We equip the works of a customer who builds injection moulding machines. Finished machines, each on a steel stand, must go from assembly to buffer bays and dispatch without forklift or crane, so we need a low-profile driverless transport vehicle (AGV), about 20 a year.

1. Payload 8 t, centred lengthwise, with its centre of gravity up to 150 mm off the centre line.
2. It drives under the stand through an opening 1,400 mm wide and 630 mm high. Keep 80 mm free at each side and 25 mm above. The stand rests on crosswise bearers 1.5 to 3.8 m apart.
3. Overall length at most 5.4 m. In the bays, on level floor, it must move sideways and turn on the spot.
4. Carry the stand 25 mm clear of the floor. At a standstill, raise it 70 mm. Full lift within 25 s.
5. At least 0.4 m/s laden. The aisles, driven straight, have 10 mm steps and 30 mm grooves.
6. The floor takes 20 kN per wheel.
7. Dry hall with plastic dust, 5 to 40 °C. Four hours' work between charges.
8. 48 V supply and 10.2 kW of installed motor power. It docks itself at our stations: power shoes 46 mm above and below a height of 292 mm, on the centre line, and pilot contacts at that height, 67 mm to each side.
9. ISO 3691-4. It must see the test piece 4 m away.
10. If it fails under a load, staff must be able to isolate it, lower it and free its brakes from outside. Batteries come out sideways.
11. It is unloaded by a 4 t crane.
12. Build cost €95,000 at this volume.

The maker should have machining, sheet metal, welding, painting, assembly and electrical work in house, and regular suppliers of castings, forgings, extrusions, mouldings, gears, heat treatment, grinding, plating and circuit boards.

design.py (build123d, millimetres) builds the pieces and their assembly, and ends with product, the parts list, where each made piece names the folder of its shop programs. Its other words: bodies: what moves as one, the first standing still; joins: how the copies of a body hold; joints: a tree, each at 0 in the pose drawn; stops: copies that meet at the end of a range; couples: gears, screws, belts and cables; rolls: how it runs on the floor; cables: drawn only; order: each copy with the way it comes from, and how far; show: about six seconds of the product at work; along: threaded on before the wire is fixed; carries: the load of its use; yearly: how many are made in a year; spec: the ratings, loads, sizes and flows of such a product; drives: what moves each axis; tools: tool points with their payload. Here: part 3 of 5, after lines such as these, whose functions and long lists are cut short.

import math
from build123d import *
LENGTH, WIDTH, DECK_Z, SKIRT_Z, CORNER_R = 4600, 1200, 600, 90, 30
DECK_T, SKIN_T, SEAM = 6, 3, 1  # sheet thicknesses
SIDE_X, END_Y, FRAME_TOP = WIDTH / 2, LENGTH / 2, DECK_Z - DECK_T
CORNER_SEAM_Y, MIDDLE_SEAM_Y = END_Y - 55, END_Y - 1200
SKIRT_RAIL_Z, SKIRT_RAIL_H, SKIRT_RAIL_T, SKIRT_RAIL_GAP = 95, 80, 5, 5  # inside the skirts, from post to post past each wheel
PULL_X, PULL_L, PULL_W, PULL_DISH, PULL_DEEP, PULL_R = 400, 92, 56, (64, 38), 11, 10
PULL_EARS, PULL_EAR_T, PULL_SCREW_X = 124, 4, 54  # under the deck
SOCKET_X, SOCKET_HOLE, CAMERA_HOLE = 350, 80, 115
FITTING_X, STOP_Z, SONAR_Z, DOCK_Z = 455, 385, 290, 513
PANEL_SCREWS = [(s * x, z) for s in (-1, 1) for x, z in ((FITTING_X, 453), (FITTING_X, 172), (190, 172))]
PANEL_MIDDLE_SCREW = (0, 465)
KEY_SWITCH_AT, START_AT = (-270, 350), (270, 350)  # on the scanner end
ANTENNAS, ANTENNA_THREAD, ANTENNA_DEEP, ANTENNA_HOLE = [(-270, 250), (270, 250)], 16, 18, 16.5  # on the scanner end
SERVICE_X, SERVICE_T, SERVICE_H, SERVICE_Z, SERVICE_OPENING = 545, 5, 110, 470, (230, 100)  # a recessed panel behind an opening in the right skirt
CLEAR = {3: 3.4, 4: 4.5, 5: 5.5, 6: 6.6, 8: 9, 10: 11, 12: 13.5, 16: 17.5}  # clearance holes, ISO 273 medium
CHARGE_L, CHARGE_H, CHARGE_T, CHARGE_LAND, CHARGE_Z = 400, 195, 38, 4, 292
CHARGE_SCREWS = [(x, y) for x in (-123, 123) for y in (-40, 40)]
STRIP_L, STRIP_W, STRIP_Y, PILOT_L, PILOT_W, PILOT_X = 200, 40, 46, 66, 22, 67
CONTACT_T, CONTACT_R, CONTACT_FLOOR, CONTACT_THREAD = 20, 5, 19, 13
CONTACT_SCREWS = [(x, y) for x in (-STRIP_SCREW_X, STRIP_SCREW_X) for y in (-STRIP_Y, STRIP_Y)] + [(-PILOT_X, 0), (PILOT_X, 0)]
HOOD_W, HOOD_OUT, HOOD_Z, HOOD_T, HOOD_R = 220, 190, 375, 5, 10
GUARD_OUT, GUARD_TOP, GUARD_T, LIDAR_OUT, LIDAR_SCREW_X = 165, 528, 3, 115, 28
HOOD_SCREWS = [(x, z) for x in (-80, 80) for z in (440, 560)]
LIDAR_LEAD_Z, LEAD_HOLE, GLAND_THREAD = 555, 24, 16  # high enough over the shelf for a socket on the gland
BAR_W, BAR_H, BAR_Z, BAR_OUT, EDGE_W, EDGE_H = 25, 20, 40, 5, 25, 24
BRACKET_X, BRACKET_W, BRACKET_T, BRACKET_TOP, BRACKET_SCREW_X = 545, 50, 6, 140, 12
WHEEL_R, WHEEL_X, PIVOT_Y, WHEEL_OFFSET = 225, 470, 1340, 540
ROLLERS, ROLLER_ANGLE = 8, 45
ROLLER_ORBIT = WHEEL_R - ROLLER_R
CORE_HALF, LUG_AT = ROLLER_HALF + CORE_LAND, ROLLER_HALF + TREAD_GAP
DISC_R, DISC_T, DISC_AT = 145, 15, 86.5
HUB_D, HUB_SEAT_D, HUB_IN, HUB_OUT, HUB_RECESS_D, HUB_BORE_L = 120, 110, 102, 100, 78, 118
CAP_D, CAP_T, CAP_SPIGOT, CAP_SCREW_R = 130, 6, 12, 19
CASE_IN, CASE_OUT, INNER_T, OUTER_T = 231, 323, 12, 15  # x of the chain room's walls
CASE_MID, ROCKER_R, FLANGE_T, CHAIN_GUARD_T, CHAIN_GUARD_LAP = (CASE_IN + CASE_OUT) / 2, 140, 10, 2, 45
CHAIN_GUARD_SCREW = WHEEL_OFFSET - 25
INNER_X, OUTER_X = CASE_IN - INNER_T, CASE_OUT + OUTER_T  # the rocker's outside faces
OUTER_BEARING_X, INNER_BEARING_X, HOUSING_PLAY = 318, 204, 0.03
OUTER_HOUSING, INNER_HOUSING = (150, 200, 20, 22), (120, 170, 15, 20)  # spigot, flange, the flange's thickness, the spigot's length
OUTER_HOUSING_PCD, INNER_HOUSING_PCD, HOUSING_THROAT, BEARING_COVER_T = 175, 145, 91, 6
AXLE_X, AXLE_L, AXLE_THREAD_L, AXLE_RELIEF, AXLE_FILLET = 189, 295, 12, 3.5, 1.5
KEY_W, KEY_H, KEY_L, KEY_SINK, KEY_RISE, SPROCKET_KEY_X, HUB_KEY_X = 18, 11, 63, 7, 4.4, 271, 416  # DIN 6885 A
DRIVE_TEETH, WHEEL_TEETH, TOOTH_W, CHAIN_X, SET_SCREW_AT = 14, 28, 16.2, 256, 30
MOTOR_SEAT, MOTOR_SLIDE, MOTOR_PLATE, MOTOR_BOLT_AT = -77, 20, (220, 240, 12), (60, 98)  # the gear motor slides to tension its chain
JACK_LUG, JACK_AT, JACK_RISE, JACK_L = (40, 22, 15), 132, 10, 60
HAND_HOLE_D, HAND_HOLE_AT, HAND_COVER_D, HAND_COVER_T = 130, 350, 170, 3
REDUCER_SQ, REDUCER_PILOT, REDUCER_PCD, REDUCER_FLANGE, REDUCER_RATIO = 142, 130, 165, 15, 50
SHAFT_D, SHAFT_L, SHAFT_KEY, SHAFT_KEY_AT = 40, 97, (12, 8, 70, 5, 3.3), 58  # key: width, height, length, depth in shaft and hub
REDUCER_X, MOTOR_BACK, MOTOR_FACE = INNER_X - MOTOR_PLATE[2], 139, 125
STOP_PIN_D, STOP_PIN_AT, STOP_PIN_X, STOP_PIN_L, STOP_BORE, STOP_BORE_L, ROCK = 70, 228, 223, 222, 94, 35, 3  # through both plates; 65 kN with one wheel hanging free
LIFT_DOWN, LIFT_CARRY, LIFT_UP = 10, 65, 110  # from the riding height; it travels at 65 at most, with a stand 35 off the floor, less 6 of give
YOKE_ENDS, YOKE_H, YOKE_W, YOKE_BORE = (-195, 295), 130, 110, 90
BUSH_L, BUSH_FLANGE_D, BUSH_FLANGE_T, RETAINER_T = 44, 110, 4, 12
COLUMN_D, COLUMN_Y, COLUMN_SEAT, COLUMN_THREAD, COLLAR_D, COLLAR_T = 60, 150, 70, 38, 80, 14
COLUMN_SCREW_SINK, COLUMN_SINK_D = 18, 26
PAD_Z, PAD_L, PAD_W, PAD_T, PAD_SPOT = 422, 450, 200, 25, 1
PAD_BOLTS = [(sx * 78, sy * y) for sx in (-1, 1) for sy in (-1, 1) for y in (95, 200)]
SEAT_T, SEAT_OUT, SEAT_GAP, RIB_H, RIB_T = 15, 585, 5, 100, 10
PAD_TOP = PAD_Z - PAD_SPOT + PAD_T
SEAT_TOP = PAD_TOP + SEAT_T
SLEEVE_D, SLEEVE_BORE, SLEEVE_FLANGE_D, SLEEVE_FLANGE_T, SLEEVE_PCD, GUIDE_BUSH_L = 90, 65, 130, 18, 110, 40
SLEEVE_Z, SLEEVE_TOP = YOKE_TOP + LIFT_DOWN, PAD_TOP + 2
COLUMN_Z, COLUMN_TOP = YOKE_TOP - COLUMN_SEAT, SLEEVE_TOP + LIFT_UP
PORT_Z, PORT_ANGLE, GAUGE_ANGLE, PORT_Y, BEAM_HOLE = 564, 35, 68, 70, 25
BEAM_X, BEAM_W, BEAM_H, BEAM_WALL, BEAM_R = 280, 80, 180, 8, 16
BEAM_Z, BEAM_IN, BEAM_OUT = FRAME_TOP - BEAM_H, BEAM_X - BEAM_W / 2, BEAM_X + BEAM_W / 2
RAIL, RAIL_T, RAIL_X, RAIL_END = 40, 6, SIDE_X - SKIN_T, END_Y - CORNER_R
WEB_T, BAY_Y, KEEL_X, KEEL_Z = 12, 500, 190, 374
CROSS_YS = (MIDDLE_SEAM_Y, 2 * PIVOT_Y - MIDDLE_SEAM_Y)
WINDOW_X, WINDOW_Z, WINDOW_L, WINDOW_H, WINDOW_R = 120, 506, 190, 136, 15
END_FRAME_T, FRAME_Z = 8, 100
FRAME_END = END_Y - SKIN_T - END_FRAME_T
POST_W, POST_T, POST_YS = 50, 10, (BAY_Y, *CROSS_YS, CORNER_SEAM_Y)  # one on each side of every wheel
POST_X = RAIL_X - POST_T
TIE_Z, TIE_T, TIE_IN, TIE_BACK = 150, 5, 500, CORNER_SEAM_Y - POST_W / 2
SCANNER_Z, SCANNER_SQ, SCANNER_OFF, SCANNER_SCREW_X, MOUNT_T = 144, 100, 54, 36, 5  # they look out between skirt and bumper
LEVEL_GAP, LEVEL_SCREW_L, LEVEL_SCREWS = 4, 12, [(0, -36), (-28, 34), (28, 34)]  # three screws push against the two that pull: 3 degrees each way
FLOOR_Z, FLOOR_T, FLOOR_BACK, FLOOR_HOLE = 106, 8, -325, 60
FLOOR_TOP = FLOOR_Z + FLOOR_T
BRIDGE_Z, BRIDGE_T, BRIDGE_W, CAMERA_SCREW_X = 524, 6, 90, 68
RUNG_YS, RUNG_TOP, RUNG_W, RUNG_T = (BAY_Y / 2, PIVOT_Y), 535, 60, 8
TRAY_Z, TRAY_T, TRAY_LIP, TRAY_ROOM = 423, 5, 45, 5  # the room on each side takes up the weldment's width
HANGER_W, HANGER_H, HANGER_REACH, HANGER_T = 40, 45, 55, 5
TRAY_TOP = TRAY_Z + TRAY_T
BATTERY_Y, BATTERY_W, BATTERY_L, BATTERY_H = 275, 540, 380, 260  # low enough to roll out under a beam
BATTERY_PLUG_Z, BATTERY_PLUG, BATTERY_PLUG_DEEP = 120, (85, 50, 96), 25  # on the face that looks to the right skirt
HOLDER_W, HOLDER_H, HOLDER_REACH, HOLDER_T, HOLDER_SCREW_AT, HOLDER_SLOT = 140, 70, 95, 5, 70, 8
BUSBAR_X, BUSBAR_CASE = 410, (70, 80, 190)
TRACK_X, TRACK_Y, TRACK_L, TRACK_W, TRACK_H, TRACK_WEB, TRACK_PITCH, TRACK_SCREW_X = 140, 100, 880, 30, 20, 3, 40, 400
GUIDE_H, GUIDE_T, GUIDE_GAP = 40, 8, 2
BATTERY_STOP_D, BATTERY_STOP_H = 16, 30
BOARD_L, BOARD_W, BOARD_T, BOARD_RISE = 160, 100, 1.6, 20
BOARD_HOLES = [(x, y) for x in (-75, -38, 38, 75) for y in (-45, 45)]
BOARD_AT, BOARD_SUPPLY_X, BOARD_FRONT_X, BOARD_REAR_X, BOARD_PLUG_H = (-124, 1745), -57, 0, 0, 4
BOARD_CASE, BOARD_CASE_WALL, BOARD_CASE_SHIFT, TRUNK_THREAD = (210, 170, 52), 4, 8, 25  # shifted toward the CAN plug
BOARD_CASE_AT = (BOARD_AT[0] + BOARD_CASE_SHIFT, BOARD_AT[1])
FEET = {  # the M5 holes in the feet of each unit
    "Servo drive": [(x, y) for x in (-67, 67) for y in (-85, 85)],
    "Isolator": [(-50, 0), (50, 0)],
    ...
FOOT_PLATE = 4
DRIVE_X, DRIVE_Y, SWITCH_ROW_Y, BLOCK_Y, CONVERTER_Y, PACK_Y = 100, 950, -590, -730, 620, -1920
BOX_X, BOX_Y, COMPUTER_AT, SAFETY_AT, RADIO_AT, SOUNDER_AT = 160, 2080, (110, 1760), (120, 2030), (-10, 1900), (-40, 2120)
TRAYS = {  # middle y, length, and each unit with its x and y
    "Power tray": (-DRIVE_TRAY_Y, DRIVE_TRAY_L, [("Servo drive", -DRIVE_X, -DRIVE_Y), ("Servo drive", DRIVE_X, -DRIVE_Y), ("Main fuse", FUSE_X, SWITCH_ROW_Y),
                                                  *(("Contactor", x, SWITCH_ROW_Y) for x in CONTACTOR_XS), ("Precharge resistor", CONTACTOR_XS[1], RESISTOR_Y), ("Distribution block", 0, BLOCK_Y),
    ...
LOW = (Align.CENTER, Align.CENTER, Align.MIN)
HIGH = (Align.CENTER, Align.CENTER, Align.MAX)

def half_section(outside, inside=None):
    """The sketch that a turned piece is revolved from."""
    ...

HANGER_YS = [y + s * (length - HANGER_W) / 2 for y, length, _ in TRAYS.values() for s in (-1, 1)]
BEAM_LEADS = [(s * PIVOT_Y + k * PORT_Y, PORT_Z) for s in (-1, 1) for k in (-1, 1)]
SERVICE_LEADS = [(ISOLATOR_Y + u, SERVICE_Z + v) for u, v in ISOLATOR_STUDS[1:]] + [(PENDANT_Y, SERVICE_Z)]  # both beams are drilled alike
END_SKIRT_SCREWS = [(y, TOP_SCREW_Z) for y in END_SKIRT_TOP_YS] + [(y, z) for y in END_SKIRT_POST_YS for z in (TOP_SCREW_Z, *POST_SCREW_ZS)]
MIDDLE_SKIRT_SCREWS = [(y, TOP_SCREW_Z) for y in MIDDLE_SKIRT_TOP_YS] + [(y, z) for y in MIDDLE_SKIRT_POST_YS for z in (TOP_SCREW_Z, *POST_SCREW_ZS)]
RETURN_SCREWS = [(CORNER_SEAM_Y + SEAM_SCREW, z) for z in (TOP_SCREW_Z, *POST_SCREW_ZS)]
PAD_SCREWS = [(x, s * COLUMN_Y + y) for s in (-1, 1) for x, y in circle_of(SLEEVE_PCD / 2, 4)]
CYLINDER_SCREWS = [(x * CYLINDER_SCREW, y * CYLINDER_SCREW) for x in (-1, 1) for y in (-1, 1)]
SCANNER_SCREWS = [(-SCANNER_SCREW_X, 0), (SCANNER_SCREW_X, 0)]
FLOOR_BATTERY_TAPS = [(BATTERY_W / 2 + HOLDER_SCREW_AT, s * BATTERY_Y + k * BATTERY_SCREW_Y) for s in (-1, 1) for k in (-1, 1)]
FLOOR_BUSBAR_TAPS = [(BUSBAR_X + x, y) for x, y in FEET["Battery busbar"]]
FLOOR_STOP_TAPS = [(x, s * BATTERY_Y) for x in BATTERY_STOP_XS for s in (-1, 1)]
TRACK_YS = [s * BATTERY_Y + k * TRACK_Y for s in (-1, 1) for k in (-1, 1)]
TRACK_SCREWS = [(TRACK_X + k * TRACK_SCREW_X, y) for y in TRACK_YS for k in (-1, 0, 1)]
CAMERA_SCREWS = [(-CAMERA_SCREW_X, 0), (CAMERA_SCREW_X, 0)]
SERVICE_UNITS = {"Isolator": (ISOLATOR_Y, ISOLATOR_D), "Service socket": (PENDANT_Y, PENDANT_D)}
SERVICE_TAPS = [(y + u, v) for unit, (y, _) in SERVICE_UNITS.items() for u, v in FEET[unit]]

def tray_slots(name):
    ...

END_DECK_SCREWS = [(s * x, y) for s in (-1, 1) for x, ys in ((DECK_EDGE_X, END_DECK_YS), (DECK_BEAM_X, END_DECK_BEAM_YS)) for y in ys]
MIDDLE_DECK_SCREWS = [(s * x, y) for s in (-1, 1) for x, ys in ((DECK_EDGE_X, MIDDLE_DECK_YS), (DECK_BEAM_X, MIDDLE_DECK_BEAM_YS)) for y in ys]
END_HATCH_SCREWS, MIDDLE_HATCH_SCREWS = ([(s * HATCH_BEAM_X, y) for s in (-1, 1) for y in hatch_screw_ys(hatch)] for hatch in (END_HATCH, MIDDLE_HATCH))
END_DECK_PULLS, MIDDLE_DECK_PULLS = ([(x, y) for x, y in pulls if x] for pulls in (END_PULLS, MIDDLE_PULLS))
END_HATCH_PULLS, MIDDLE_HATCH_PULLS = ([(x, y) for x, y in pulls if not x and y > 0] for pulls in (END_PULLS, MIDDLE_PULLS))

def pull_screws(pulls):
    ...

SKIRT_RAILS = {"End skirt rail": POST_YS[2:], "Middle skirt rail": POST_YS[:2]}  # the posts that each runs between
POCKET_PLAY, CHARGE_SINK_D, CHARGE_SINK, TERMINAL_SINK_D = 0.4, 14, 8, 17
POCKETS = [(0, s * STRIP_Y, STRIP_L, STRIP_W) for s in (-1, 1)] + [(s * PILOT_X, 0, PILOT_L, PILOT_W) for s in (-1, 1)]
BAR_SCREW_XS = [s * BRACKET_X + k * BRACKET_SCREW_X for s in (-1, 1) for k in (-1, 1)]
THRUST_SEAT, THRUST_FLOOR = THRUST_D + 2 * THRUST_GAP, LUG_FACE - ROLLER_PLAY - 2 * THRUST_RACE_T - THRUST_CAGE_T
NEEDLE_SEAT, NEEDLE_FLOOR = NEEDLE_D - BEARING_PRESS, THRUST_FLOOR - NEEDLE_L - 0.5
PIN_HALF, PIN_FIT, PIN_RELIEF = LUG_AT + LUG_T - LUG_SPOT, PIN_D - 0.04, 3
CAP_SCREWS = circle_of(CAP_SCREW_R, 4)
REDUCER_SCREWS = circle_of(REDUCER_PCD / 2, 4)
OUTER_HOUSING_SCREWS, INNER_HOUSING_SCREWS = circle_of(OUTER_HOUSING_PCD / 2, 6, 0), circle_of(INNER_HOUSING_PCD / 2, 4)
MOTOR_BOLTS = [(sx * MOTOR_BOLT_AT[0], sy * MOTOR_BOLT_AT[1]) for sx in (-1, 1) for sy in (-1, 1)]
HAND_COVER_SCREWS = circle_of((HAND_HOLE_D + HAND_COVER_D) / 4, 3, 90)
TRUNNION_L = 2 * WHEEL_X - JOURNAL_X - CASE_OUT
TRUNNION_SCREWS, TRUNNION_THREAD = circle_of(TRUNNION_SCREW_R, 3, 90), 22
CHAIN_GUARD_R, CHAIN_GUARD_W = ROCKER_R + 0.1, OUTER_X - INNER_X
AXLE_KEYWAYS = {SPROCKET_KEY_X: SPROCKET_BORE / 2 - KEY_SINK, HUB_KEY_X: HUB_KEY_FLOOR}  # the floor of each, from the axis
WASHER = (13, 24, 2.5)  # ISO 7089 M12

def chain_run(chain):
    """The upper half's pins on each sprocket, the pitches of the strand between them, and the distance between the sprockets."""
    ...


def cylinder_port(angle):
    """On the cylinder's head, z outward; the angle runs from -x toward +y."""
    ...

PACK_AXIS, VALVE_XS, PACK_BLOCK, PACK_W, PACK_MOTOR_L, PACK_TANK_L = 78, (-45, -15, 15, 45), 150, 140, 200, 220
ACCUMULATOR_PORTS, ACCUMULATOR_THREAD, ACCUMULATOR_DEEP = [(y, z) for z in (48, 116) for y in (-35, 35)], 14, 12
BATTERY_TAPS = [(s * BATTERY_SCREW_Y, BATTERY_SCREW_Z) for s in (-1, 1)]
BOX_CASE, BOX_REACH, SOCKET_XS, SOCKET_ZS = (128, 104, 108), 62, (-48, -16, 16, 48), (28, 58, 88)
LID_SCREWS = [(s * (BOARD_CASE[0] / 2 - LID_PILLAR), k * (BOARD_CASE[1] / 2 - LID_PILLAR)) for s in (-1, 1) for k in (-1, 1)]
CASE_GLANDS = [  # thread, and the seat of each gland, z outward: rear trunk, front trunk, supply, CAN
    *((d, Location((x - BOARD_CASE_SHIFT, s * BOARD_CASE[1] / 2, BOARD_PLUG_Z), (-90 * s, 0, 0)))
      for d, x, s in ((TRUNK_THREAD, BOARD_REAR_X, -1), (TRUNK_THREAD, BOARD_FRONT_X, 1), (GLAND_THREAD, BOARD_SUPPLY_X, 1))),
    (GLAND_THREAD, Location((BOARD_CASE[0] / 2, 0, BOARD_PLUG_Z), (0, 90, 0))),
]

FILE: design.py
def make_camera(height, light):
    with BuildPart() as camera:
        Box(2 * CAMERA_SCREW_X + 20, 76, FOOT_PLATE, align=LOW)
        Box(76, 76, height - 18 * light, align=LOW)
        with Locations(*CAMERA_SCREWS):
            Hole(CLEAR[5] / 2)
        if light:
            with Locations((0, 0, height)):
                Cylinder(CAMERA_HOLE / 2 - 2, 18, align=HIGH)
                Hole(16, 4)  # lens
                with PolarLocations(36, 6):
                    Hole(7, 2)  # lamps
        else:
            Cylinder(FLOOR_HOLE / 2 - 4, FLOOR_T + 4, align=HIGH)  # lens hood
    return camera.part


def make_deck_camera():
    return make_camera(DECK_Z - 3 - BRIDGE_Z - BRIDGE_T, True)


def make_floor_camera():
    return make_camera(70, False)


def make_gland():
    with BuildPart() as gland:
        revolve(half_section([(GLAND_THREAD / 2, -8), (GLAND_THREAD / 2, 0), (7.6, 0), (7.6, 5.5), (10.6, 5.5), (10.6, 19), (10, 20), (7.6, 25)], [(4, -8), (4, 25)]), Axis.Z)
        with BuildSketch():
            RegularPolygon(19 / 2, 6, major_radius=False)
            Circle(4, mode=Mode.SUBTRACT)
        extrude(amount=3.5)
    return gland.part


def make_trunk_gland():
    with BuildPart() as gland:
        revolve(half_section([(TRUNK_THREAD / 2, -8), (TRUNK_THREAD / 2, 0), (12, 0), (12, 8), (15, 8), (15, 25), (11, 32)], [(7, -8), (7, 32)]), Axis.Z)
        with BuildSketch():
            RegularPolygon(30 / 2, 6, major_radius=False)
            Circle(7, mode=Mode.SUBTRACT)
        extrude(amount=5)
    return gland.part


LIDAR_PLUG, LIDAR_PLUG_Z = 52, 13


def make_lidar():
    with BuildPart() as lidar:
        revolve(half_section([(42, 0), (42, 22), (36, 24), (33, 52), (38, 54), (38, 60)]), Axis.Z)
        with Locations(Location((0, 0, LIDAR_PLUG_Z), (-90, 0, 0))):
            Cylinder(8, LIDAR_PLUG, align=LOW)  # M12 plug
        with Locations((-LIDAR_SCREW_X, 0), (LIDAR_SCREW_X, 0)):
            Hole(5 / 2, 10)
    return lidar.part


def make_safety_scanner():
    """It hangs from z = 0, window down."""
    with BuildPart() as scanner:
        with BuildSketch():
            RectangleRounded(SCANNER_SQ, SCANNER_SQ, 20)
        extrude(amount=-50)
        with Locations((0, 0, -50)):
            Cone(34, 42, 32, align=HIGH)
        with Locations(*SCANNER_SCREWS):
            Hole(5 / 2, 10)
    return scanner.part


def make_contact_edge():
    with BuildPart() as edge:
        with BuildSketch(Plane.YZ):
            Rectangle(EDGE_W - EDGE_H / 2, EDGE_H, align=(Align.MIN, Align.CENTER))
            with Locations((EDGE_W - EDGE_H / 2, 0)):
                Circle(EDGE_H / 2)
        extrude(amount=WIDTH / 2, both=True)
    return edge.part


def make_flush_pull():
    """A dish with a folding ring. It comes up through the deck, its rim level with the deck's face at z = 0."""
    length, width = PULL_DISH
    with BuildPart() as pull:
        with BuildSketch():
            RectangleRounded(PULL_L, PULL_W, PULL_R)
        extrude(amount=-PULL_DEEP)
        with BuildSketch(Plane.XY.offset(-DECK_T)):
            RectangleRounded(PULL_EARS, 20, 5)
        extrude(amount=-PULL_EAR_T)
        with BuildSketch():
            RectangleRounded(length, width, 4)
        extrude(amount=2 - PULL_DEEP, mode=Mode.SUBTRACT)
        with BuildSketch(Plane.XY.offset(2 - PULL_DEEP)):  # the ring, folded away and drawn in one with the dish
            RectangleRounded(length - 12, width - 8, 8)
            RectangleRounded(length - 24, width - 20, 3, mode=Mode.SUBTRACT)
        extrude(amount=PULL_DEEP - 3)
        with Locations(*pull_screws([(0, 0)])):
            Hole(4 / 2)
    return pull.part


# Panel devices seat on the panel's outer face at z = 0 and look to +z.
STOP_THREAD, STOP_NECK, STOP_DEEP, STOP_TRAVEL, STOP_COLLAR, STOP_COLLAR_H = 22, 13, 47, 5, 29.5, 11
STOP_HEAD, STOP_HEAD_H, STOP_RISE, STOP_NUT, STOP_NUT_H, STOP_BLOCK_W, STOP_BLOCK_L = 40, 19, 39, 29, 6, 10, 38


def make_stop_body():
    with BuildPart() as body:
        Cylinder(STOP_COLLAR / 2, STOP_COLLAR_H, align=LOW)
        fillet(body.edges().group_by(Axis.Z)[-1], 1.2)
        Cylinder(STOP_THREAD / 2, STOP_NECK, align=HIGH)
        with Locations((0, 0, STOP_COLLAR_H)):
            Cylinder(0.41 * STOP_THREAD + 0.15, 2 * STOP_TRAVEL + 2, mode=Mode.SUBTRACT)  # the head's stem slides here
    return body.part


def make_stop_head():
    with BuildPart() as head:
        with Locations((0, 0, STOP_RISE)):
            Cylinder(STOP_HEAD / 2, STOP_HEAD_H, align=HIGH)
        fillet(head.edges().group_by(Axis.Z)[-1], STOP_HEAD_H / 2)
        fillet(head.edges().group_by(Axis.Z)[0], 1.5)
        with Locations((0, 0, STOP_COLLAR_H - 0.8)):
            Cylinder(0.41 * STOP_THREAD, STOP_RISE - STOP_COLLAR_H - 2, align=LOW)
    return head.part


def make_panel_nut():
    """Drawn for a panel 2 thick."""
    with BuildPart() as nut:
        with Locations((0, 0, -2 - STOP_NUT_H / 2)):
            Cylinder(STOP_NUT / 2, STOP_NUT_H)
            with PolarLocations(STOP_NUT / 2, 12):
                Cylinder(0.05 * STOP_NUT, STOP_NUT_H, mode=Mode.SUBTRACT)
            Cylinder(STOP_THREAD / 2, STOP_NUT_H, mode=Mode.SUBTRACT)
    return nut.part


def make_contact_block():
    with BuildPart() as contacts:
        with Locations((0, 0, -STOP_NECK)):
            Box(STOP_COLLAR, STOP_COLLAR, 6, align=HIGH)
        fillet(contacts.edges().filter_by(Axis.Z), 2)
        with Locations((0, 0, -STOP_DEEP)):
            with GridLocations(STOP_BLOCK_W, 0, 2, 1):
                Box(STOP_BLOCK_W - 0.3, STOP_BLOCK_L, STOP_DEEP - STOP_NECK - 6, align=LOW)
            with GridLocations(STOP_BLOCK_W, STOP_BLOCK_L - 10, 2, 2):
                Cylinder(3.25, 2, mode=Mode.SUBTRACT)  # terminal screws
        with Locations((0, 0, 8 - STOP_DEEP)):
            with GridLocations(STOP_BLOCK_W, STOP_BLOCK_L, 2, 2):
                Box(4.5, 12, 4.5, mode=Mode.SUBTRACT)  # wire entries
    return contacts.part


def make_panel_switch(key):
    # The key's barrel or the button moves in its body; drawn as one piece
    with BuildPart() as switch:
        revolve(half_section([(STOP_THREAD / 2, -STOP_NECK), (STOP_THREAD / 2, 0), (STOP_COLLAR / 2, 0), (STOP_COLLAR / 2, 10), (STOP_COLLAR / 2 - 1, 11), (11, 11), (11, 13)]), Axis.Z)
        if key:
            with Locations((0, 0, 13)):
                Box(2, 10, 12, mode=Mode.SUBTRACT)
    return switch.part


SONAR_DEEP, DOCK_DEEP = 60, 35


def make_barrel_sensor(thread, deep, bezel, proud):
    with BuildPart() as sensor:
        revolve(half_section([(thread / 2 - 1, -deep), (thread / 2, 1 - deep), (thread / 2, 0), (bezel / 2, 0), (bezel / 2, proud - 2), (bezel / 2 - 2, proud), (thread / 2 - 2, proud), (thread / 2 - 3, proud - 2)]), Axis.Z)
    return sensor.part


# ================================================================ where everything goes, and in which order
PLACES, JOINS, STOPS, COUPLES, TYRES = {}, [], [], [], []
# Screws are class 10.9 from M8 up and 8.8 below, and go in with medium threadlocker.
# The four yokes stay with the wheels on the floor, each on a slide of its own; a flow divider keeps them in step going up, and four like flow regulators coming down.
BODIES = {"yokes": []}
JOINTS = [{"name": "lift", "type": "slide", "on": "yokes", "moves": "frame", "at": [WHEEL_X, PIVOT_Y, PAD_Z], "axis": [0, 0, 1], "range": [-LIFT_DOWN, LIFT_UP]}]
# Body and 8 t need 47 bar on four bores of 80, and 52 with seals and guides. The pump stops when any cylinder reaches 70; the relief valve, at 85, leaves 78 bar, 157 kN, behind the divider.
# Each load is weighed on the four lines, by a short rise and fall that cancels the friction. It is set down again over a mean of 52 bar (9 t), or with a line over 62 bar,
# the wheels' rating: 125 kN in all, or 8 t lying 180 off the centre line. The body comes down by its weight.
DRIVES = [{"joint": "lift", "by": ["Cylinder rod-1", "Cylinder barrel-1"], "rated": 124000, "peak": 156000, "speed": 6.6, "brake": True}]
X, Y, Z = Vector(1, 0, 0), Vector(0, 1, 0), Vector(0, 0, 1)
OVER = Rot(180, 0, 0)
HERE = Location()
CORNERS = {"front right": (1, 1), "front left": (-1, 1), "rear right": (1, -1), "rear left": (-1, -1)}  # the scanner end is the front


def put(piece, place, body="frame"):
    """Records one copy, and gives its name."""
    PLACES.setdefault(piece, []).append(place)
    copy = f"{piece}-{len(PLACES[piece])}"
    BODIES.setdefault(body, []).append(copy)
    return copy


def numbers(vector):
    return [round(v, 4) + 0.0 for v in vector]


def at(place, *point):
    return numbers((place * Pos(*point)).position)


def way(place, *direction):
    return numbers((place * Pos(*direction)).position - place.position)


def on(origin, x_dir, z_dir):
    return Location(Plane(origin=origin, x_dir=x_dir, z_dir=z_dir))


def step(copies, direction=None, travel=0):
    copies = [copies] if isinstance(copies, str) else list(copies)
    return {"put": copies, "from": numbers(direction), "travel": travel} if travel else {"put": copies}


def group(name, steps, direction, travel):
    return [{"group": name, "steps": steps}, step("@" + name, direction, travel)]


def join(kind, first, *others):
    JOINS.extend([first, other, kind] for other in others)


def hinge(name, parent, place, **more):
    JOINTS.append({"name": name, "type": "hinge", "on": parent, "moves": name, "at": at(place, 0, 0, 0), "axis": way(place, 0, 0, 1), **more})


def screws(piece, place, points, z, travel, body="frame"):
    """One step: screws whose heads bear at height z of a place, and that go in against its z."""
    return step([put(piece, place * Pos(x, y, z), body) for x, y in points], way(place, 0, 0, 1), travel)


def side_of(s):
    """The right side as drawn, or the left: the same, turned half round."""
    return Rot(0, 0, 90 - 90 * s)


def end_of(s):
    """The charging end as drawn, or the scanner end."""
    return Rot(0, 0, 90 + 90 * s)


def corner_of(sx, sy):
    return Pos(0, sy * PIVOT_Y, 0) * side_of(sx)


# A safety scanner in the middle of each end and each side, where neither wheels nor bumper brackets shade its field
SCANNER_PLACES = {(x, y): on((x * (POST_X - SCANNER_OFF), y * (FRAME_END - SCANNER_OFF), SCANNER_Z), Vector(y, -x), Z) for x, y in ((0, -1), (0, 1), (-1, 0), (1, 0))}

SERVICE = on((SERVICE_X, 0, SERVICE_Z), Y, X)


def build_frame():
    """MAG fillet welds, with a leg of 0.7 of the thinner wall, in a fixture, and dressed flush under skirts and deck; then tapped with a portable drill, and painted.

    At the beams, cross members and outriggers are welded through under their fillets, round both corners, and the seams' ends are ground to run out smoothly.
    """
    across = lambda y, t: on((0, y + t / 2, 0), X, -Y)
    beams = {s: put("Main beam", side_of(s) * Pos(BEAM_X, 0, BEAM_Z + BEAM_H / 2)) for s in (1, -1)}
    webs = [put("Cross member", across(s * y, WEB_T)) for s in (-1, 1) for y in CROSS_YS]
    bays = [put("Bay bulkhead", across(s * BAY_Y, WEB_T)) for s in (-1, 1)]
    floor, bridge = put("Bay floor", Pos(0, 0, FLOOR_Z)), put("Camera bridge", Pos(0, 0, BRIDGE_Z))
    rungs = [put("Cable rung", Pos(0, s * y, RUNG_TOP - RUNG_T / 2)) for s in (-1, 1) for y in RUNG_YS]
    ends = {s: put("End frame", end_of(s) * on((0, -FRAME_END, 0), X, -Y)) for s in (-1, 1)}
    for beam in beams.values():
        join("weld", beam, *webs, *bays, bridge, *rungs, *ends.values())
    guides = [put("Battery guide", on((TRACK_X, s * BATTERY_Y + k * (BATTERY_L / 2 + GUIDE_GAP + GUIDE_T / 2), FLOOR_TOP), X, -Y)) for s in (-1, 1) for k in (-1, 1)]
    join("weld", floor, *bays, *guides)
    hangers = {s: [put("Tray hanger", side_of(s) * on((BEAM_IN, y, TRAY_Z - HANGER_T), Y, Z)) for y in HANGER_YS] for s in beams}
    for s in beams:
        join("weld", beams[s], *hangers[s])
    steps = [step(beams[1]), step(hangers[1], -X, 50), step(webs + bays + rungs + [bridge], -X, 50), *group("left beam", [step(beams[-1]), step(hangers[-1], X, 50)], -X, 50),
             step(floor, -Z, 100), step(guides, Z, 50), step(ends[-1], -Y, 50), step(ends[1], Y, 50)]
    holders = {(0, s): ends[s] for s in ends}
    for s in (1, -1):
        side = side_of(s)
        arms = {y: put("Outrigger", side * across(y, WEB_T)) for y in (0, *(k * y for k in (-1, 1) for y in (BAY_Y, *CROSS_YS)))}
        join("weld", beams[s], *arms.values())
        seats, ribs, sockets = [], [], []
        for k in (-1, 1):
            seats.append(put("Pad seat", side * Pos(WHEEL_X, k * PIVOT_Y, PAD_TOP)))
            ribs.append(put("Pad rib", side * on((SEAT_OUT - RIB_T - 10, k * PIVOT_Y, SEAT_TOP), Y, X)))
            sockets.append(put("Lifting socket", side * Pos(SOCKET_X, k * PIVOT_Y, SEAT_TOP)))
            beside = [arms[k * y] for y in CROSS_YS]
            join("weld", seats[-1], beams[s], ribs[-1], sockets[-1], *beside)
            join("weld", ribs[-1], *beside)
        rail = put("Edge rail", side * Pos(RAIL_X, 0, FRAME_TOP) * Rot(0, 180, 0))
        posts = {y: put("Skirt post", side * on((POST_X, y, 0), Y, X)) for y in (0, *(k * y for k in (-1, 1) for y in POST_YS))}
        holders[s, 0] = posts[0]
        join("weld", rail, *arms.values(), *posts.values())
        for y in posts.keys() & arms.keys():
            join("weld", posts[y], arms[y])
        ties = [put("Corner tie", side * Pos(0, 0, TIE_Z)), put("Corner tie", side * Pos(0, 0, TIE_Z + TIE_T) * OVER)]
        for tie, k in zip(ties, (1, -1)):
            join("weld", tie, posts[k * CORNER_SEAM_Y], ends[k * s])
        steps += [step(arms.values(), X * s, 50), step(seats, X * s, 300), step(sockets, Z, 160), step(ribs, Z, 160)]
        if s > 0:
            panel = put("Service panel", SERVICE)
            join("weld", panel, arms[0], arms[-BAY_Y])
            join("weld", floor, posts[-BAY_Y], posts[BAY_Y])
            steps.append(step(panel, X, 60))
        steps += [step(rail, Z, 60), step(ties, X * s, 200), step(posts.values(), X * s, 30)]
    for s in (-1, 1):
        brackets = [put("Bumper bracket", end_of(-s) * Pos(k * BRACKET_X, FRAME_END - BRACKET_T, BAR_Z + BAR_H)) for k in (-1, 1)]
        join("weld", ends[s], *brackets)
        steps.append(step(brackets, -Z, 60))
    mounts = [put("Scanner mount", place * Pos(0, 0, LEVEL_GAP)) for place in SCANNER_PLACES.values()]
    for mount, side in zip(mounts, SCANNER_PLACES):
        join("weld", holders[side], mount)
    steps.append(step(mounts, -Z, 100))

    # after painting
    trims = [put("Edge trim", on((x, s * y, WINDOW_Z), X, Y)) for s in (-1, 1) for y in (BAY_Y, *CROSS_YS) for x in (-WINDOW_X, WINDOW_X)]
    steps.append({"put": trims, "in_place": "wound"})  # a strip, pushed on along the edge and butted; drawn as a ring
    for s in (1, -1):
        for k in (-1, 1):
            grommets = [put("Grommet", on((s * BEAM_X + k * BEAM_W / 2, y, z), Y, X * k)) for y, z in BEAM_LEADS + SERVICE_LEADS * (s > 0)]
            join("snap", beams[s], *grommets)
            steps.append(step(grommets, X * k, 15))
    return steps


def build_wheel(name, place, hand):
    """place: the wheel's middle, z outward. Each pair of lugs is welded in a jig, clamped on a mandrel against a distance sleeve. The wheel is stress-relieved at 600 C, and the lugs are then reamed in line."""
    out, hub = way(place, 0, 0, 1), put("Wheel hub", place, name)
    steps, discs, head_lugs, treads = [step(hub)], [], [], []
    for face in (place, place * OVER):
        discs.append(put("Cheek disc", face * Pos(0, 0, DISC_AT) * (HERE if hand > 0 else OVER), name))
        steps.append(step(discs[-1], way(face, 0, 0, 1), 30))
    join("weld", hub, *discs)
    spots = [place * Rot(0, 0, 360 * k / ROLLERS) * Pos(ROLLER_ORBIT, 0, 0) * Rot(hand * ROLLER_ANGLE, 0, 0) for k in range(ROLLERS)]
    for spot in spots:
        lugs = [put("Roller lug", end * Pos(0, 0, LUG_AT), name) for end in (spot, spot * OVER)]
        head_lugs.append(lugs[0])
        for lug, disc in zip(lugs, discs):
            join("weld", disc, lug)
        steps.append(step(lugs, way(spot, 1, 0, 0), 60))
    for k, (spot, lug) in enumerate(zip(spots, head_lugs), 1):
        roller = f"{name} roller {k}"
        core, tread = put("Roller core", spot, roller), put("Roller tread", spot, roller)
        bearings = [put("Roller bearing", end * Pos(0, 0, NEEDLE_FLOOR), roller) for end in (spot, spot * OVER)]
        thrusts = [put("Thrust bearing", end * Pos(0, 0, THRUST_FLOOR), roller) for end in (spot, spot * OVER)]
        pin = put("Roller pin", spot * OVER, name)
        join("press", lug, pin)
        join("overmould", tread, core)
        join("press", core, *bearings)
        hinge(roller, name, spot)
        treads.append(tread)
        axis = Vector(way(spot, 0, 0, 1))
        inserts = [step(copy, axis * s, 45) for pair in (bearings, thrusts) for copy, s in zip(pair, (1, -1))]  # grease holds the thrust parts until the pin is in
        steps += group(roller, [step(core), step(tread, axis, 245), *inserts], way(spot, 1, 0, 0), 110)
        steps += [step(pin, axis, 305), step(put("Pin nut", spot * OVER * Pos(0, 0, PIN_HALF), name), -axis, 25)]
    TYRES.append([name, *treads])
    return group(name, steps, out, 130)


def build_corner(name, sx, sy):
    """One bogie with its guides and cylinder: gives the steps that mount it under the frame."""
    corner = corner_of(sx, sy)
    axial = lambda x, end=0: corner * on((x, end * WHEEL_OFFSET, WHEEL_R), Y * (end or 1), X)  # z outward, x toward that end of the rocker
    out, along = X * sx, Y * sx
    driven = sx * sy  # the outer wheel. The inner one runs free: in a turn it needs about half that speed, and a chain would make it skid.
    chain_name, centres = chain_of(sx, sy)
    central = lambda x: axial(x, driven) * Pos(-centres, 0, 0)  # on the gear motor's shaft, x toward the driven wheel
    yoke, rocker, shaft, rotor = "yokes", f"{name} rocker", f"{name} shaft", f"{name} motor"

    # the rocker's weldment; two mandrels through the housings' holes keep its plates in line
    outer, inner = put("Outer rocker plate", axial(CASE_OUT), rocker), put("Inner rocker plate", axial(INNER_X), rocker)
    flanges = [put("Rocker flange", corner * on((CASE_MID, 0, WHEEL_R + s * (ROCKER_R - FLANGE_T)), Y, Z * s), rocker) for s in (-1, 1)]
    doubler, trunnion = put("Doubler", axial(OUTER_X), rocker), put("Trunnion", axial(CASE_OUT), rocker)
    pin = put("Stop pin", axial(STOP_PIN_X) * Pos(STOP_PIN_AT, 0, 0), rocker)
    jack = lambda end, y: corner * on((INNER_X - JACK_RISE, y, WHEEL_R), -Z * end, Y * end)  # z along the jack screw, toward that end
    lugs = [put("Jack lug", jack(end, MOTOR_SEAT + end * JACK_AT), rocker) for end in (-1, 1)]
    join("weld", outer, doubler, trunnion, pin, *flanges)
    join("weld", inner, pin, *flanges, *lugs)
    join("weld", doubler, trunnion)
    steps = [step(outer), step(doubler, out, 30), step(trunnion, out, 50), step(flanges, -out, 30), step(inner, -out, 30), step(pin, out, 130), step(lugs, -out, 30)]
    hinge(rocker, yoke, axial(WHEEL_X), range=[-ROCK, ROCK], holds_by="load")

    # the gear motor on its plate; the jack screw pushes it away from the driven wheel, and four bolts clamp it
    seat = driven * (WHEEL_OFFSET - centres)
    reducer, motor = corner * on((REDUCER_X, seat, WHEEL_R), -Y, X), motor_place(sx, sy)
    housing, output = put("Reducer housing", reducer, rocker), put("Reducer shaft", central(REDUCER_X), shaft)
    stator, armature = put("Motor stator", motor, rocker), put("Motor rotor", motor, rotor)
    unit = [housing, output, stator, armature, put("Motor brake", motor, rocker), put("Motor encoder", motor, rocker)]
    key_floor = SHAFT_D / 2 - SHAFT_KEY[3]
    pinion, bolted = put("Drive sprocket", central(CHAIN_X), shaft), axial(REDUCER_X) * Pos(MOTOR_SEAT, 0, 0) * OVER
    steps += group(f"{name} gear motor", [step(unit), step(put("Motor plate", reducer, rocker), out, 110), screws("Reducer screw", reducer * OVER, REDUCER_SCREWS, REDUCER_FLANGE, 30, rocker),
                                          step(put("Shaft key", central(REDUCER_X + SHAFT_KEY_AT) * Pos(key_floor, 0, 0), shaft), along * driven, 15), step(pinion, out, 90),
                                          screws("Set screw", central(CHAIN_X + SET_SCREW_AT) * Rot(0, 90, 0), [(0, 0)], key_floor + SHAFT_KEY[1] + 12, 25, shaft)], -out, 110)
    steps += [screws("Motor washer", bolted, MOTOR_BOLTS, 0, 10, rocker), screws("Motor bolt", bolted, MOTOR_BOLTS, WASHER[2], 35, rocker),
              screws("Jack screw", jack(driven, seat + driven * MOTOR_PLATE[0] / 2), [(0, 0)], JACK_L, JACK_L, rocker)]
    hinge(shaft, rocker, central(CHAIN_X))
    hinge(rotor, rocker, motor)
    COUPLES.append({"follows": rotor, "drive": shaft, "ratio": REDUCER_RATIO, "between": [armature, output], "unit": True})

    # axles, chain and wheels
    for end in (driven, -driven):
        wheel, toward = f"{name} {'outer' if end == driven else 'inner'} wheel", along * end
        outside, inside = axial(OUTER_X, end), axial(INNER_X, end) * OVER
        floating, locating = ([put(f"{which} bearing {ring}", axial(x, end), body) for ring, body in (("rollers", wheel), ("race", rocker))]
                              for which, x in (("Outer", OUTER_BEARING_X), ("Inner", INNER_BEARING_X)))
        axle = put("Axle", axial(AXLE_X, end), wheel)
        key = lambda x: step(put("Axle key", axial(x, end) * Pos(AXLE_KEYWAYS[x], 0, 0), wheel), toward, 15)
        guard, built_aside, closing = axial(INNER_X, end), [step(axle), step(floating, -out, 170)], []
        join("press", axle, floating[0], locating[0])
        steps += [step(put("Outer housing", outside, rocker), out, 30), screws("Housing screw", outside, OUTER_HOUSING_SCREWS, OUTER_HOUSING[2], 40, rocker)]
        if end == driven:  # the sprocket is held through the hand hole while the axle comes in
            sprocket, chain = put("Wheel sprocket", axial(CHAIN_X, end), wheel), put(chain_name, central(CHAIN_X), rocker)
            steps.append(step(sprocket, toward, 280))
            built_aside.append(key(SPROCKET_KEY_X))
            closing = [screws("Set screw", axial(CHAIN_X + SET_SCREW_AT, end) * Rot(0, 90, 0), [(0, 0)], AXLE_KEYWAYS[SPROCKET_KEY_X] + KEY_H + 12, 110, wheel), {"put": [chain], "in_place": "threaded"}]
            COUPLES.append({"follows": shaft, "drive": wheel, "between": [pinion, sprocket], "belt": chain})
            DRIVES.append({"joint": wheel, "by": [stator, armature], "rated": 570, "peak": 1100, "speed": 180, "brake": True})
        hand_hole = corner * on((INNER_X, end * HAND_HOLE_AT, WHEEL_R), -Y, -X)
        steps += [*group(f"{wheel} axle", built_aside, out, 190), step(put("Inner housing", inside, rocker), -out, 55), step(locating, -out, 50),
                  step(put("Axle nut", axial(INNER_BEARING_X, end) * OVER, wheel), -out, 20), step(put("Bearing cover", inside * Pos(0, 0, INNER_HOUSING[2]), rocker), -out, 20),
                  screws("Housing screw", inside, INNER_HOUSING_SCREWS, INNER_HOUSING[2] + BEARING_COVER_T, 40, rocker), key(HUB_KEY_X), *closing,
                  step(put("Hand cover", hand_hole, rocker), -out, 3), screws("Skirt screw", hand_hole, HAND_COVER_SCREWS, HAND_COVER_T, 15, rocker), step(put("Chain guard", guard, rocker), toward, 200),
                  *(screws("Skirt screw", guard * Pos(CHAIN_GUARD_SCREW - WHEEL_OFFSET, 0, CASE_MID - INNER_X) * Rot(turn, 0, 0), [(0, 0)], CHAIN_GUARD_R + CHAIN_GUARD_T, 15, rocker) for turn in (-90, 90)),
                  *build_wheel(wheel, axial(WHEEL_X, end), sx * sy),  # the top rollers form an X
                  step(put("Hub cap", axial(WHEEL_X + HUB_OUT, end), wheel), out, 15), screws("Hub screw", axial(WHEEL_X + HUB_OUT, end), CAP_SCREWS, CAP_T, 120, wheel)]
        JOINTS.insert(len(JOINTS) - ROLLERS, {"name": wheel, "type": "hinge", "on": rocker, "moves": wheel, "at": at(axial(WHEEL_X, end), 0, 0, 0), "axis": [-1, 0, 0]})

    # the yoke with its columns
    upright, below = corner * Pos(WHEEL_X, 0, 0), corner * Pos(WHEEL_X, 0, WHEEL_R - YOKE_H / 2) * OVER
    pair = lambda y: [(0, -y), (0, y)]
    block = put("Yoke", axial(WHEEL_X), yoke)
    bushes = [put("Trunnion bush", axial(WHEEL_X) * turn * Pos(0, 0, YOKE_W / 2), yoke) for turn in (HERE, OVER)]
    join("press", block, *bushes)
    steps += group(f"{name} yoke", [step(block), step(bushes[0], out, 50), step(bushes[1], -out, 50),
                                    step([put("Guide column", upright * Pos(x, y, COLUMN_Z), yoke) for x, y in pair(COLUMN_Y)], Z, 80),
                                    screws("Column screw", below, pair(COLUMN_Y), -COLUMN_SCREW_SINK, 100, yoke), step(put("Grease nipple", below, yoke), -Z, 10)], out, 130)
    steps += [step(put("Trunnion cap", axial(CASE_OUT + TRUNNION_L), rocker), out, 15), screws("Trunnion screw", axial(CASE_OUT + TRUNNION_L), TRUNNION_SCREWS, RETAINER_T, 35, rocker)]
    STOPS.extend({"joint": rocker, "at": s * ROCK, "between": [pin, block]} for s in (-1, 1))

    # the pad is set level and square with the other three, on shim stock where the seat has drawn; guides and cylinder go under it, then the bogie comes up into them
    sleeves, under = [], upright * Pos(0, 0, PAD_Z) * OVER
    mounting = [step(put("Lift pad", upright * Pos(0, 0, PAD_Z)), -Z, 30), screws("Seat screw", under, PAD_BOLTS, PAD_SPOT, 45)]
    for k, (x, y) in enumerate(pair(COLUMN_Y), 1):
        sleeves.append(put("Guide sleeve", upright * Pos(x, y, PAD_Z)))
        liners = [put("Guide bush", upright * Pos(x, y, z)) for z in (SLEEVE_Z + 2, SLEEVE_TOP - 2 - GUIDE_BUSH_L)]
        join("press", sleeves[-1], *liners)  # wrapped bushes are oversize when free, and drawn as fitted
        mounting += group(f"{name} guide {k}", [step(sleeves[-1]), step(liners[0], -Z, 45), step(liners[1], Z, 45)], -Z, 60)
    barrel, rod, saddle = put("Cylinder barrel", upright), put("Cylinder rod", upright, yoke), put("Rod saddle", upright, yoke)
    join("rests", saddle, block)  # the oil, under the body's weight, keeps both down
    join("rests", rod, saddle)
    collars = [put("Stop collar", upright * Pos(x, y, COLUMN_TOP), yoke) for x, y in pair(COLUMN_Y)]
    mounting += [step([barrel, rod, saddle], -Z, 200), screws("Pad screw", under, PAD_SCREWS + CYLINDER_SCREWS, SLEEVE_FLANGE_T, 45),
                 *group(f"{name} bogie", steps, -Z, 480), step(collars, Z, 40), screws("Collar bolt", upright, pair(COLUMN_Y), COLUMN_TOP + COLLAR_T, 45, yoke)]
    for fitting, angle in (("Pressure sensor", -GAUGE_ANGLE), ("Hose union", PORT_ANGLE), ("Sensor plug", -PORT_ANGLE)):
        port = upright * cylinder_port(angle)
        mounting.append({"put": [put(fitting, port)], "path": [numbers(Vector(way(port, 0, 0, 1)) * 15), [0, 0, 60]]})
    STOPS.extend([{"joint": "lift", "at": -LIFT_DOWN, "between": [block, sleeves[0]]}, {"joint": "lift", "at": LIFT_UP, "between": [collars[0], sleeves[0]]}])
    return mounting


def chain_of(sx, sy):
    """Every gear motor stands to the same side of its pivot: far from its wheel at two corners, near it at the others."""
    name = "Long chain" if sx * sy > 0 else "Short chain"
    return name, chain_run(name)[-1]


def motor_place(sx, sy):
    return corner_of(sx, sy) * on((REDUCER_X - MOTOR_BACK, sx * sy * (WHEEL_OFFSET - chain_of(sx, sy)[1]) - MOTOR_FACE, WHEEL_R), Z, -Y)

def build_end(s):
    """An end panel with all that it carries, and the bumper of that end."""
    end = end_of(s)
    face, out, name = end * on((0, -END_Y, 0), X, -Y), Y * s, "scanner end" if s > 0 else "charging end"
    behind, nut = lambda x, z: face * Pos(x, z, -SKIN_T) * OVER, Pos(0, 0, 2 - SKIN_T)
    panel = [step(put("Scanner end panel" if s > 0 else "Charging end panel", end * Pos(0, -END_Y, 0)))]
    for k in (-1, 1):
        spot, button = face * Pos(k * FITTING_X, STOP_Z, 0), f"{name} stop {'left' if k < 0 else 'right'}"
        body, head = put("Stop button body", spot), put("Stop button head", spot, button)
        JOINTS.append({"name": button, "type": "slide", "on": "frame", "moves": button, "at": at(spot, 0, 0, STOP_RISE), "axis": numbers(-out), "range": [0, STOP_TRAVEL], "holds_by": [head, body]})
        panel += [step([body, head], out, 20), step(put("Stop button nut", spot * nut), -out, 15), step(put("Stop button contacts", spot), -out, 10),
                  step(put("Ultrasonic sensor", face * Pos(k * FITTING_X, SONAR_Z, 0)), out, 70), step(put("Ultrasonic sensor nut", behind(k * FITTING_X, SONAR_Z)), -out, 65)]
    if s > 0:
        for switch, (x, z) in (("Key switch", KEY_SWITCH_AT), ("Start button", START_AT)):
            panel += [step(put(switch, face * Pos(x, z, 0)), out, 20), step(put(f"{switch} nut", face * Pos(x, z, 0) * nut), -out, 15), step(put(f"{switch} contacts", face * Pos(x, z, 0)), -out, 10)]
        panel += [screws("Antenna", face, ANTENNAS, 0, 25), step([put("Antenna nut", behind(x, z)) for x, z in ANTENNAS], -out, 20)]
    else:
        panel += [step(put("Docking sensor", face * Pos(0, DOCK_Z, 0)), out, 45), step(put("Docking sensor nut", behind(0, DOCK_Z)), -out, 40)]
    steps = [*group(name, panel, out, 80), screws("Skirt screw", face, PANEL_SCREWS + [PANEL_MIDDLE_SCREW] * (s < 0), 0, 15)]
    if s > 0:
        base = end * Pos(0, -END_Y, 0)
        hood, guard, shelf = put("Scanner hood", base), put("Scanner guard", base * Pos(0, 0, HOOD_Z)), put("Scanner shelf", base * Pos(0, 0, GUARD_TOP - GUARD_T))
        join("weld", guard, hood, shelf)
        join("weld", hood, shelf)
        seat = base * Pos(0, -LIDAR_OUT, GUARD_TOP)
        lidar = step(put("Navigation lidar", seat), out, 150)
        steps += [*group("scanner bracket", [step(hood), step(shelf, out, 200), step(guard, out, 200), step(put("Cable gland", face * Pos(0, LIDAR_LEAD_Z, HOOD_T)), out, 200), lidar, screws("Unit screw", seat * OVER, [(-LIDAR_SCREW_X, 0), (LIDAR_SCREW_X, 0)], GUARD_T, 170)], out, 30),
                  screws("Hood screw", face * Rot(0, 180, 0), HOOD_SCREWS, SKIN_T + END_FRAME_T, 25)]
    else:
        plate = face * Pos(0, CHARGE_Z, 0)
        block = put("Charging block", plate)
        contacts = [put("Power contact" if length == STRIP_L else "Pilot contact", plate * Pos(x, y, CONTACT_FLOOR)) for x, y, length, _ in POCKETS]
        sleeves = [screws("Block sleeve", plate, CHARGE_SCREWS, CHARGE_T - CHARGE_SINK, 45), screws("Terminal sleeve", plate * OVER, CONTACT_SCREWS, 0, 30)]
        join("press", block, *sleeves[0]["put"], *sleeves[1]["put"])
        steps += [*group("charging plate", [step(block), *sleeves, step(contacts, out, 20), screws("Terminal screw", plate * OVER, CONTACT_SCREWS, 0, 35)], out, 30),
                  screws("Block screw", plate, CHARGE_SCREWS, CHARGE_T - CHARGE_SINK, 50)]
    middle = end * Pos(0, -END_Y - BAR_OUT - BAR_W / 2, BAR_Z + BAR_H / 2)
    bar, edge = put("Bumper bar", middle), put("Contact edge", middle * Pos(0, -BAR_W / 2, 0) * Rot(0, 0, 180))
    join("glue", bar, edge)  # the edge is sold with its adhesive tape
    return steps + [step(bar, out, 40), screws("Bumper screw", middle, [(x, 0) for x in BAR_SCREW_XS], BAR_H / 2 + BRACKET_T, 25), step(edge, out, 20)]


def build_batteries():
    """A pack rolls in up to its back stop; then its holder and its plug go on, both from the open side. The stop by the skirt catches it until a trolley is there."""
    floor = Pos(0, 0, FLOOR_TOP)
    from_middle = lambda piece, points, z: {"put": screws(piece, floor, points, z, 0)["put"], "path": [[0, 0, 60], [0, BATTERY_Y, 0], [WIDTH, 0, 0]]}
    sideways = lambda s, piece, points, z: {"put": screws(piece, floor, points, z, 0)["put"], "path": [[0, 0, 60], [s * WIDTH, 0, 0]]}
    stops = lambda s, points: [sideways(s, "Battery spacer", points, 0), sideways(s, "Battery screw", points, BATTERY_STOP_H)]
    faces = [floor * Pos(BATTERY_W / 2, s * BATTERY_Y, TRACK_H) for s in (-1, 1)]
    return [from_middle("Floor camera", [(0, 0)], 0), from_middle("Battery busbar", [(BUSBAR_X, 0)], 0), from_middle("Unit screw", CAMERA_SCREWS, FOOT_PLATE), sideways(1, "Unit screw", FLOOR_BUSBAR_TAPS, FOOT_PLATE),
            sideways(1, "Roller track", [(TRACK_X, y) for y in TRACK_YS], 0), sideways(1, "Unit screw", TRACK_SCREWS, TRACK_WEB), *stops(-1, FLOOR_STOP_TAPS[:2]),
            step([put("Battery", floor * Pos(0, s * BATTERY_Y, TRACK_H)) for s in (-1, 1)], X, WIDTH),
            step([put("Battery holder", face * Pos(0, 0, -TRACK_H) * Rot(0, 0, -90)) for face in faces], X, SIDE_X),
            *(screws("Holder screw", face * Location(Plane.YZ), BATTERY_TAPS, HOLDER_T, SIDE_X) for face in faces), sideways(1, "Holder screw", FLOOR_BATTERY_TAPS, HOLDER_T),
            *stops(1, FLOOR_STOP_TAPS[2:]), step([put("Battery plug", face * Pos(0, 0, BATTERY_PLUG_Z)) for face in faces], X, SIDE_X)]


def build_board_case():
    """The glands and the board go in on the bench, the lid once the leads are plugged."""
    case = Pos(*BOARD_CASE_AT, TRAY_TOP)
    board, lid = Pos(*BOARD_AT, TRAY_TOP + BOARD_RISE), case * Pos(0, 0, BOARD_CASE[2])
    bench = [step(put("Board case", case)), *(screws("Trunk gland" if d == TRUNK_THREAD else "Cable gland", case * seat, [(0, 0)], 0, 15) for d, seat in CASE_GLANDS),
             step(put("Lift board", board), Z, 50), screws("Board screw", board, BOARD_HOLES, BOARD_T, 50)]
    return [*group("lift controller", bench, Z, 180), screws("Unit screw", case, FEET["Board case"], FOOT_PLATE, 180),
            step(put("Board case lid", lid), Z, 120), screws("Lid screw", lid, LID_SCREWS, BOARD_CASE_WALL, 120)]


def build_equipment():
    bridge = Pos(0, 0, BRIDGE_Z + BRIDGE_T)
    steps = [*build_batteries(), step([put(unit, SERVICE * Pos(y, 0, 0)) for unit, (y, _) in SERVICE_UNITS.items()], X, 110), screws("Unit screw", SERVICE, SERVICE_TAPS, FOOT_PLATE, 15),
             step(put("Deck camera", bridge), Z, 80), screws("Unit screw", bridge, CAMERA_SCREWS, FOOT_PLATE, 80)]
    for place in SCANNER_PLACES.values():  # each is levelled to 0.2 degrees with the vehicle on its wheels
        steps += [screws("Levelling screw", place, LEVEL_SCREWS, LEVEL_SCREW_L, 15), step(put("Safety scanner", place), -Z, 100), screws("Scanner screw", place, SCANNER_SCREWS, LEVEL_GAP + MOUNT_T, 20)]
    for name, (middle, _, units) in TRAYS.items():
        tray = Pos(0, middle, TRAY_Z)
        steps += [step(put(name, tray), Z, 180), screws("Tray screw", tray, tray_slots(name), TRAY_T, 180), step([put(unit, Pos(x, y, TRAY_TOP)) for unit, x, y in units], Z, 180),
                  screws("Unit screw", Pos(0, 0, TRAY_TOP), [(x + u, y + v) for unit, x, y in units for u, v in FEET[unit]], FOOT_PLATE, 180)]
    for y, z in ACCUMULATOR_PORTS:
        steps.append({"put": [put("Accumulator", Location((-PACK_W / 2, PACK_Y + y, TRAY_TOP + z), (0, -90, 0)))], "path": [[-15, 0, 0], [0, 0, 180]]})
    return steps + build_board_case()


def build_covers():
    steps = []
    for s in (1, -1):
        wall = side_of(s) * on((RAIL_X, 0, 0), Y, X)
        skirts = (("Service skirt" if s > 0 else "Middle skirt", wall, "Middle skirt rail", (-1, 1)), ("End skirt", wall, "End skirt rail", (1,)),
                  ("End skirt", wall * Pos(0, 0, SKIN_T) * Rot(0, 180, 0), "End skirt rail", (-1,)))
        for piece, place, rail, ends in skirts:
            skirt, rails = put(piece, place), [put(rail, wall * Pos(k * sum(SKIRT_RAILS[rail]) / 2, SKIRT_RAIL_Z, -SKIRT_RAIL_T)) for k in ends]
            join("weld", skirt, *rails)
            steps += group(skirt.lower(), [step(skirt), step(rails, -X * s, 20)], X * s, 20)
        steps.append(screws("Skirt screw", wall, MIDDLE_SKIRT_SCREWS + [(k * y, z) for k in (-1, 1) for y, z in END_SKIRT_SCREWS + RETURN_SCREWS], SKIN_T, 15))
    top = Pos(0, 0, FRAME_TOP)
    plates = (("Middle deck", MIDDLE_DECK_PULLS, MIDDLE_DECK_SCREWS, (1,)), ("End deck", END_DECK_PULLS, END_DECK_SCREWS, (1, -1)),
              ("Middle hatch", MIDDLE_HATCH_PULLS, MIDDLE_HATCH_SCREWS, (1, -1)), ("End hatch", END_HATCH_PULLS, END_HATCH_SCREWS, (1, -1)))
    for piece, pulls, points, sides in plates:
        for s in sides:
            place = top * side_of(s)
            deck, handles = put(piece, place), [put("Flush pull", place * Pos(x, y, DECK_T)) for x, y in pulls]
            steps += [*group(deck.lower(), [step(deck), step(handles, -Z, 20), screws("Pull screw", place, pull_screws(pulls), DECK_T, 12)], Z, 30), screws("Deck screw", place, points, DECK_T, 20)]
    return steps


ORDER = build_frame()
for corner_name, signs in CORNERS.items():
    ORDER += build_corner(corner_name, *signs)
ORDER += build_end(-1) + build_end(1) + build_equipment() + build_covers()


# ================================================================ cables and hoses
# The runs are tied to the rungs and to each other; ties, lugs and most plugs are left off
POWER, RETURN, MOTOR_LEAD, SIGNAL, SAFETY, HOSE, COAX = "red rubber", "blue rubber", "orange rubber", "grey rubber", "yellow rubber", "black rubber", "black plastic"
LANE_Z, BEND = 544, 3.2  # the runs from end to end lie above batteries and drives; bend radius in diameters
PORT_COLUMNS, PORT_ROWS = [BOX_X + x for x in SOCKET_XS], [TRAY_TOP + z for z in SOCKET_ZS]  # on a junction box's ends
PLUS_Z, MINUS_Z, CAN_Z = (FLOOR_TOP + TRACK_H + BATTERY_PLUG_Z + z for z in (26, -6, -32))  # on a battery's plug
BUSBAR_BACK, BUSBAR_TOP, BUSBAR_LEAD_Y, PENDANT_LEAD = BUSBAR_X - BUSBAR_CASE[0] / 2, FLOOR_TOP + BUSBAR_CASE[2], 22, 4
FAR_LOOP_Y, NEAR_LOOP_Y, RISER_Y, SCANNER_LEAD_Z = 1190, 1490, 2218, SCANNER_Z - 20
CABLES = []


def laid(d, corners, place=HERE):
    """Points and directions along straight runs on the frame, with an arc at each corner."""
    points = [Vector(at(place, *p)) for p in corners]
    ways = [(b - a).normalized() for a, b in zip(points, points[1:])]
    through = [(points[0], ways[0])]
    for point, before, after in zip(points[1:], ways, ways[1:]):
        half = math.radians(before.get_angle(after)) / 2
        leg, bulge = BEND * d * math.tan(half), BEND * d * (1 / math.cos(half) - 1)
        through += [(point - before * leg, before), (point + (after - before).normalized() * bulge, (before + after).normalized()), (point + after * leg, after)]
    return [["frame", numbers(p), numbers(w)] for p, w in [*through, (points[-1], ways[-1])]]


def cable(d, finish, *corners, place=HERE):
    CABLES.append({"d": d, "finish": finish, "through": laid(d, corners, place)})
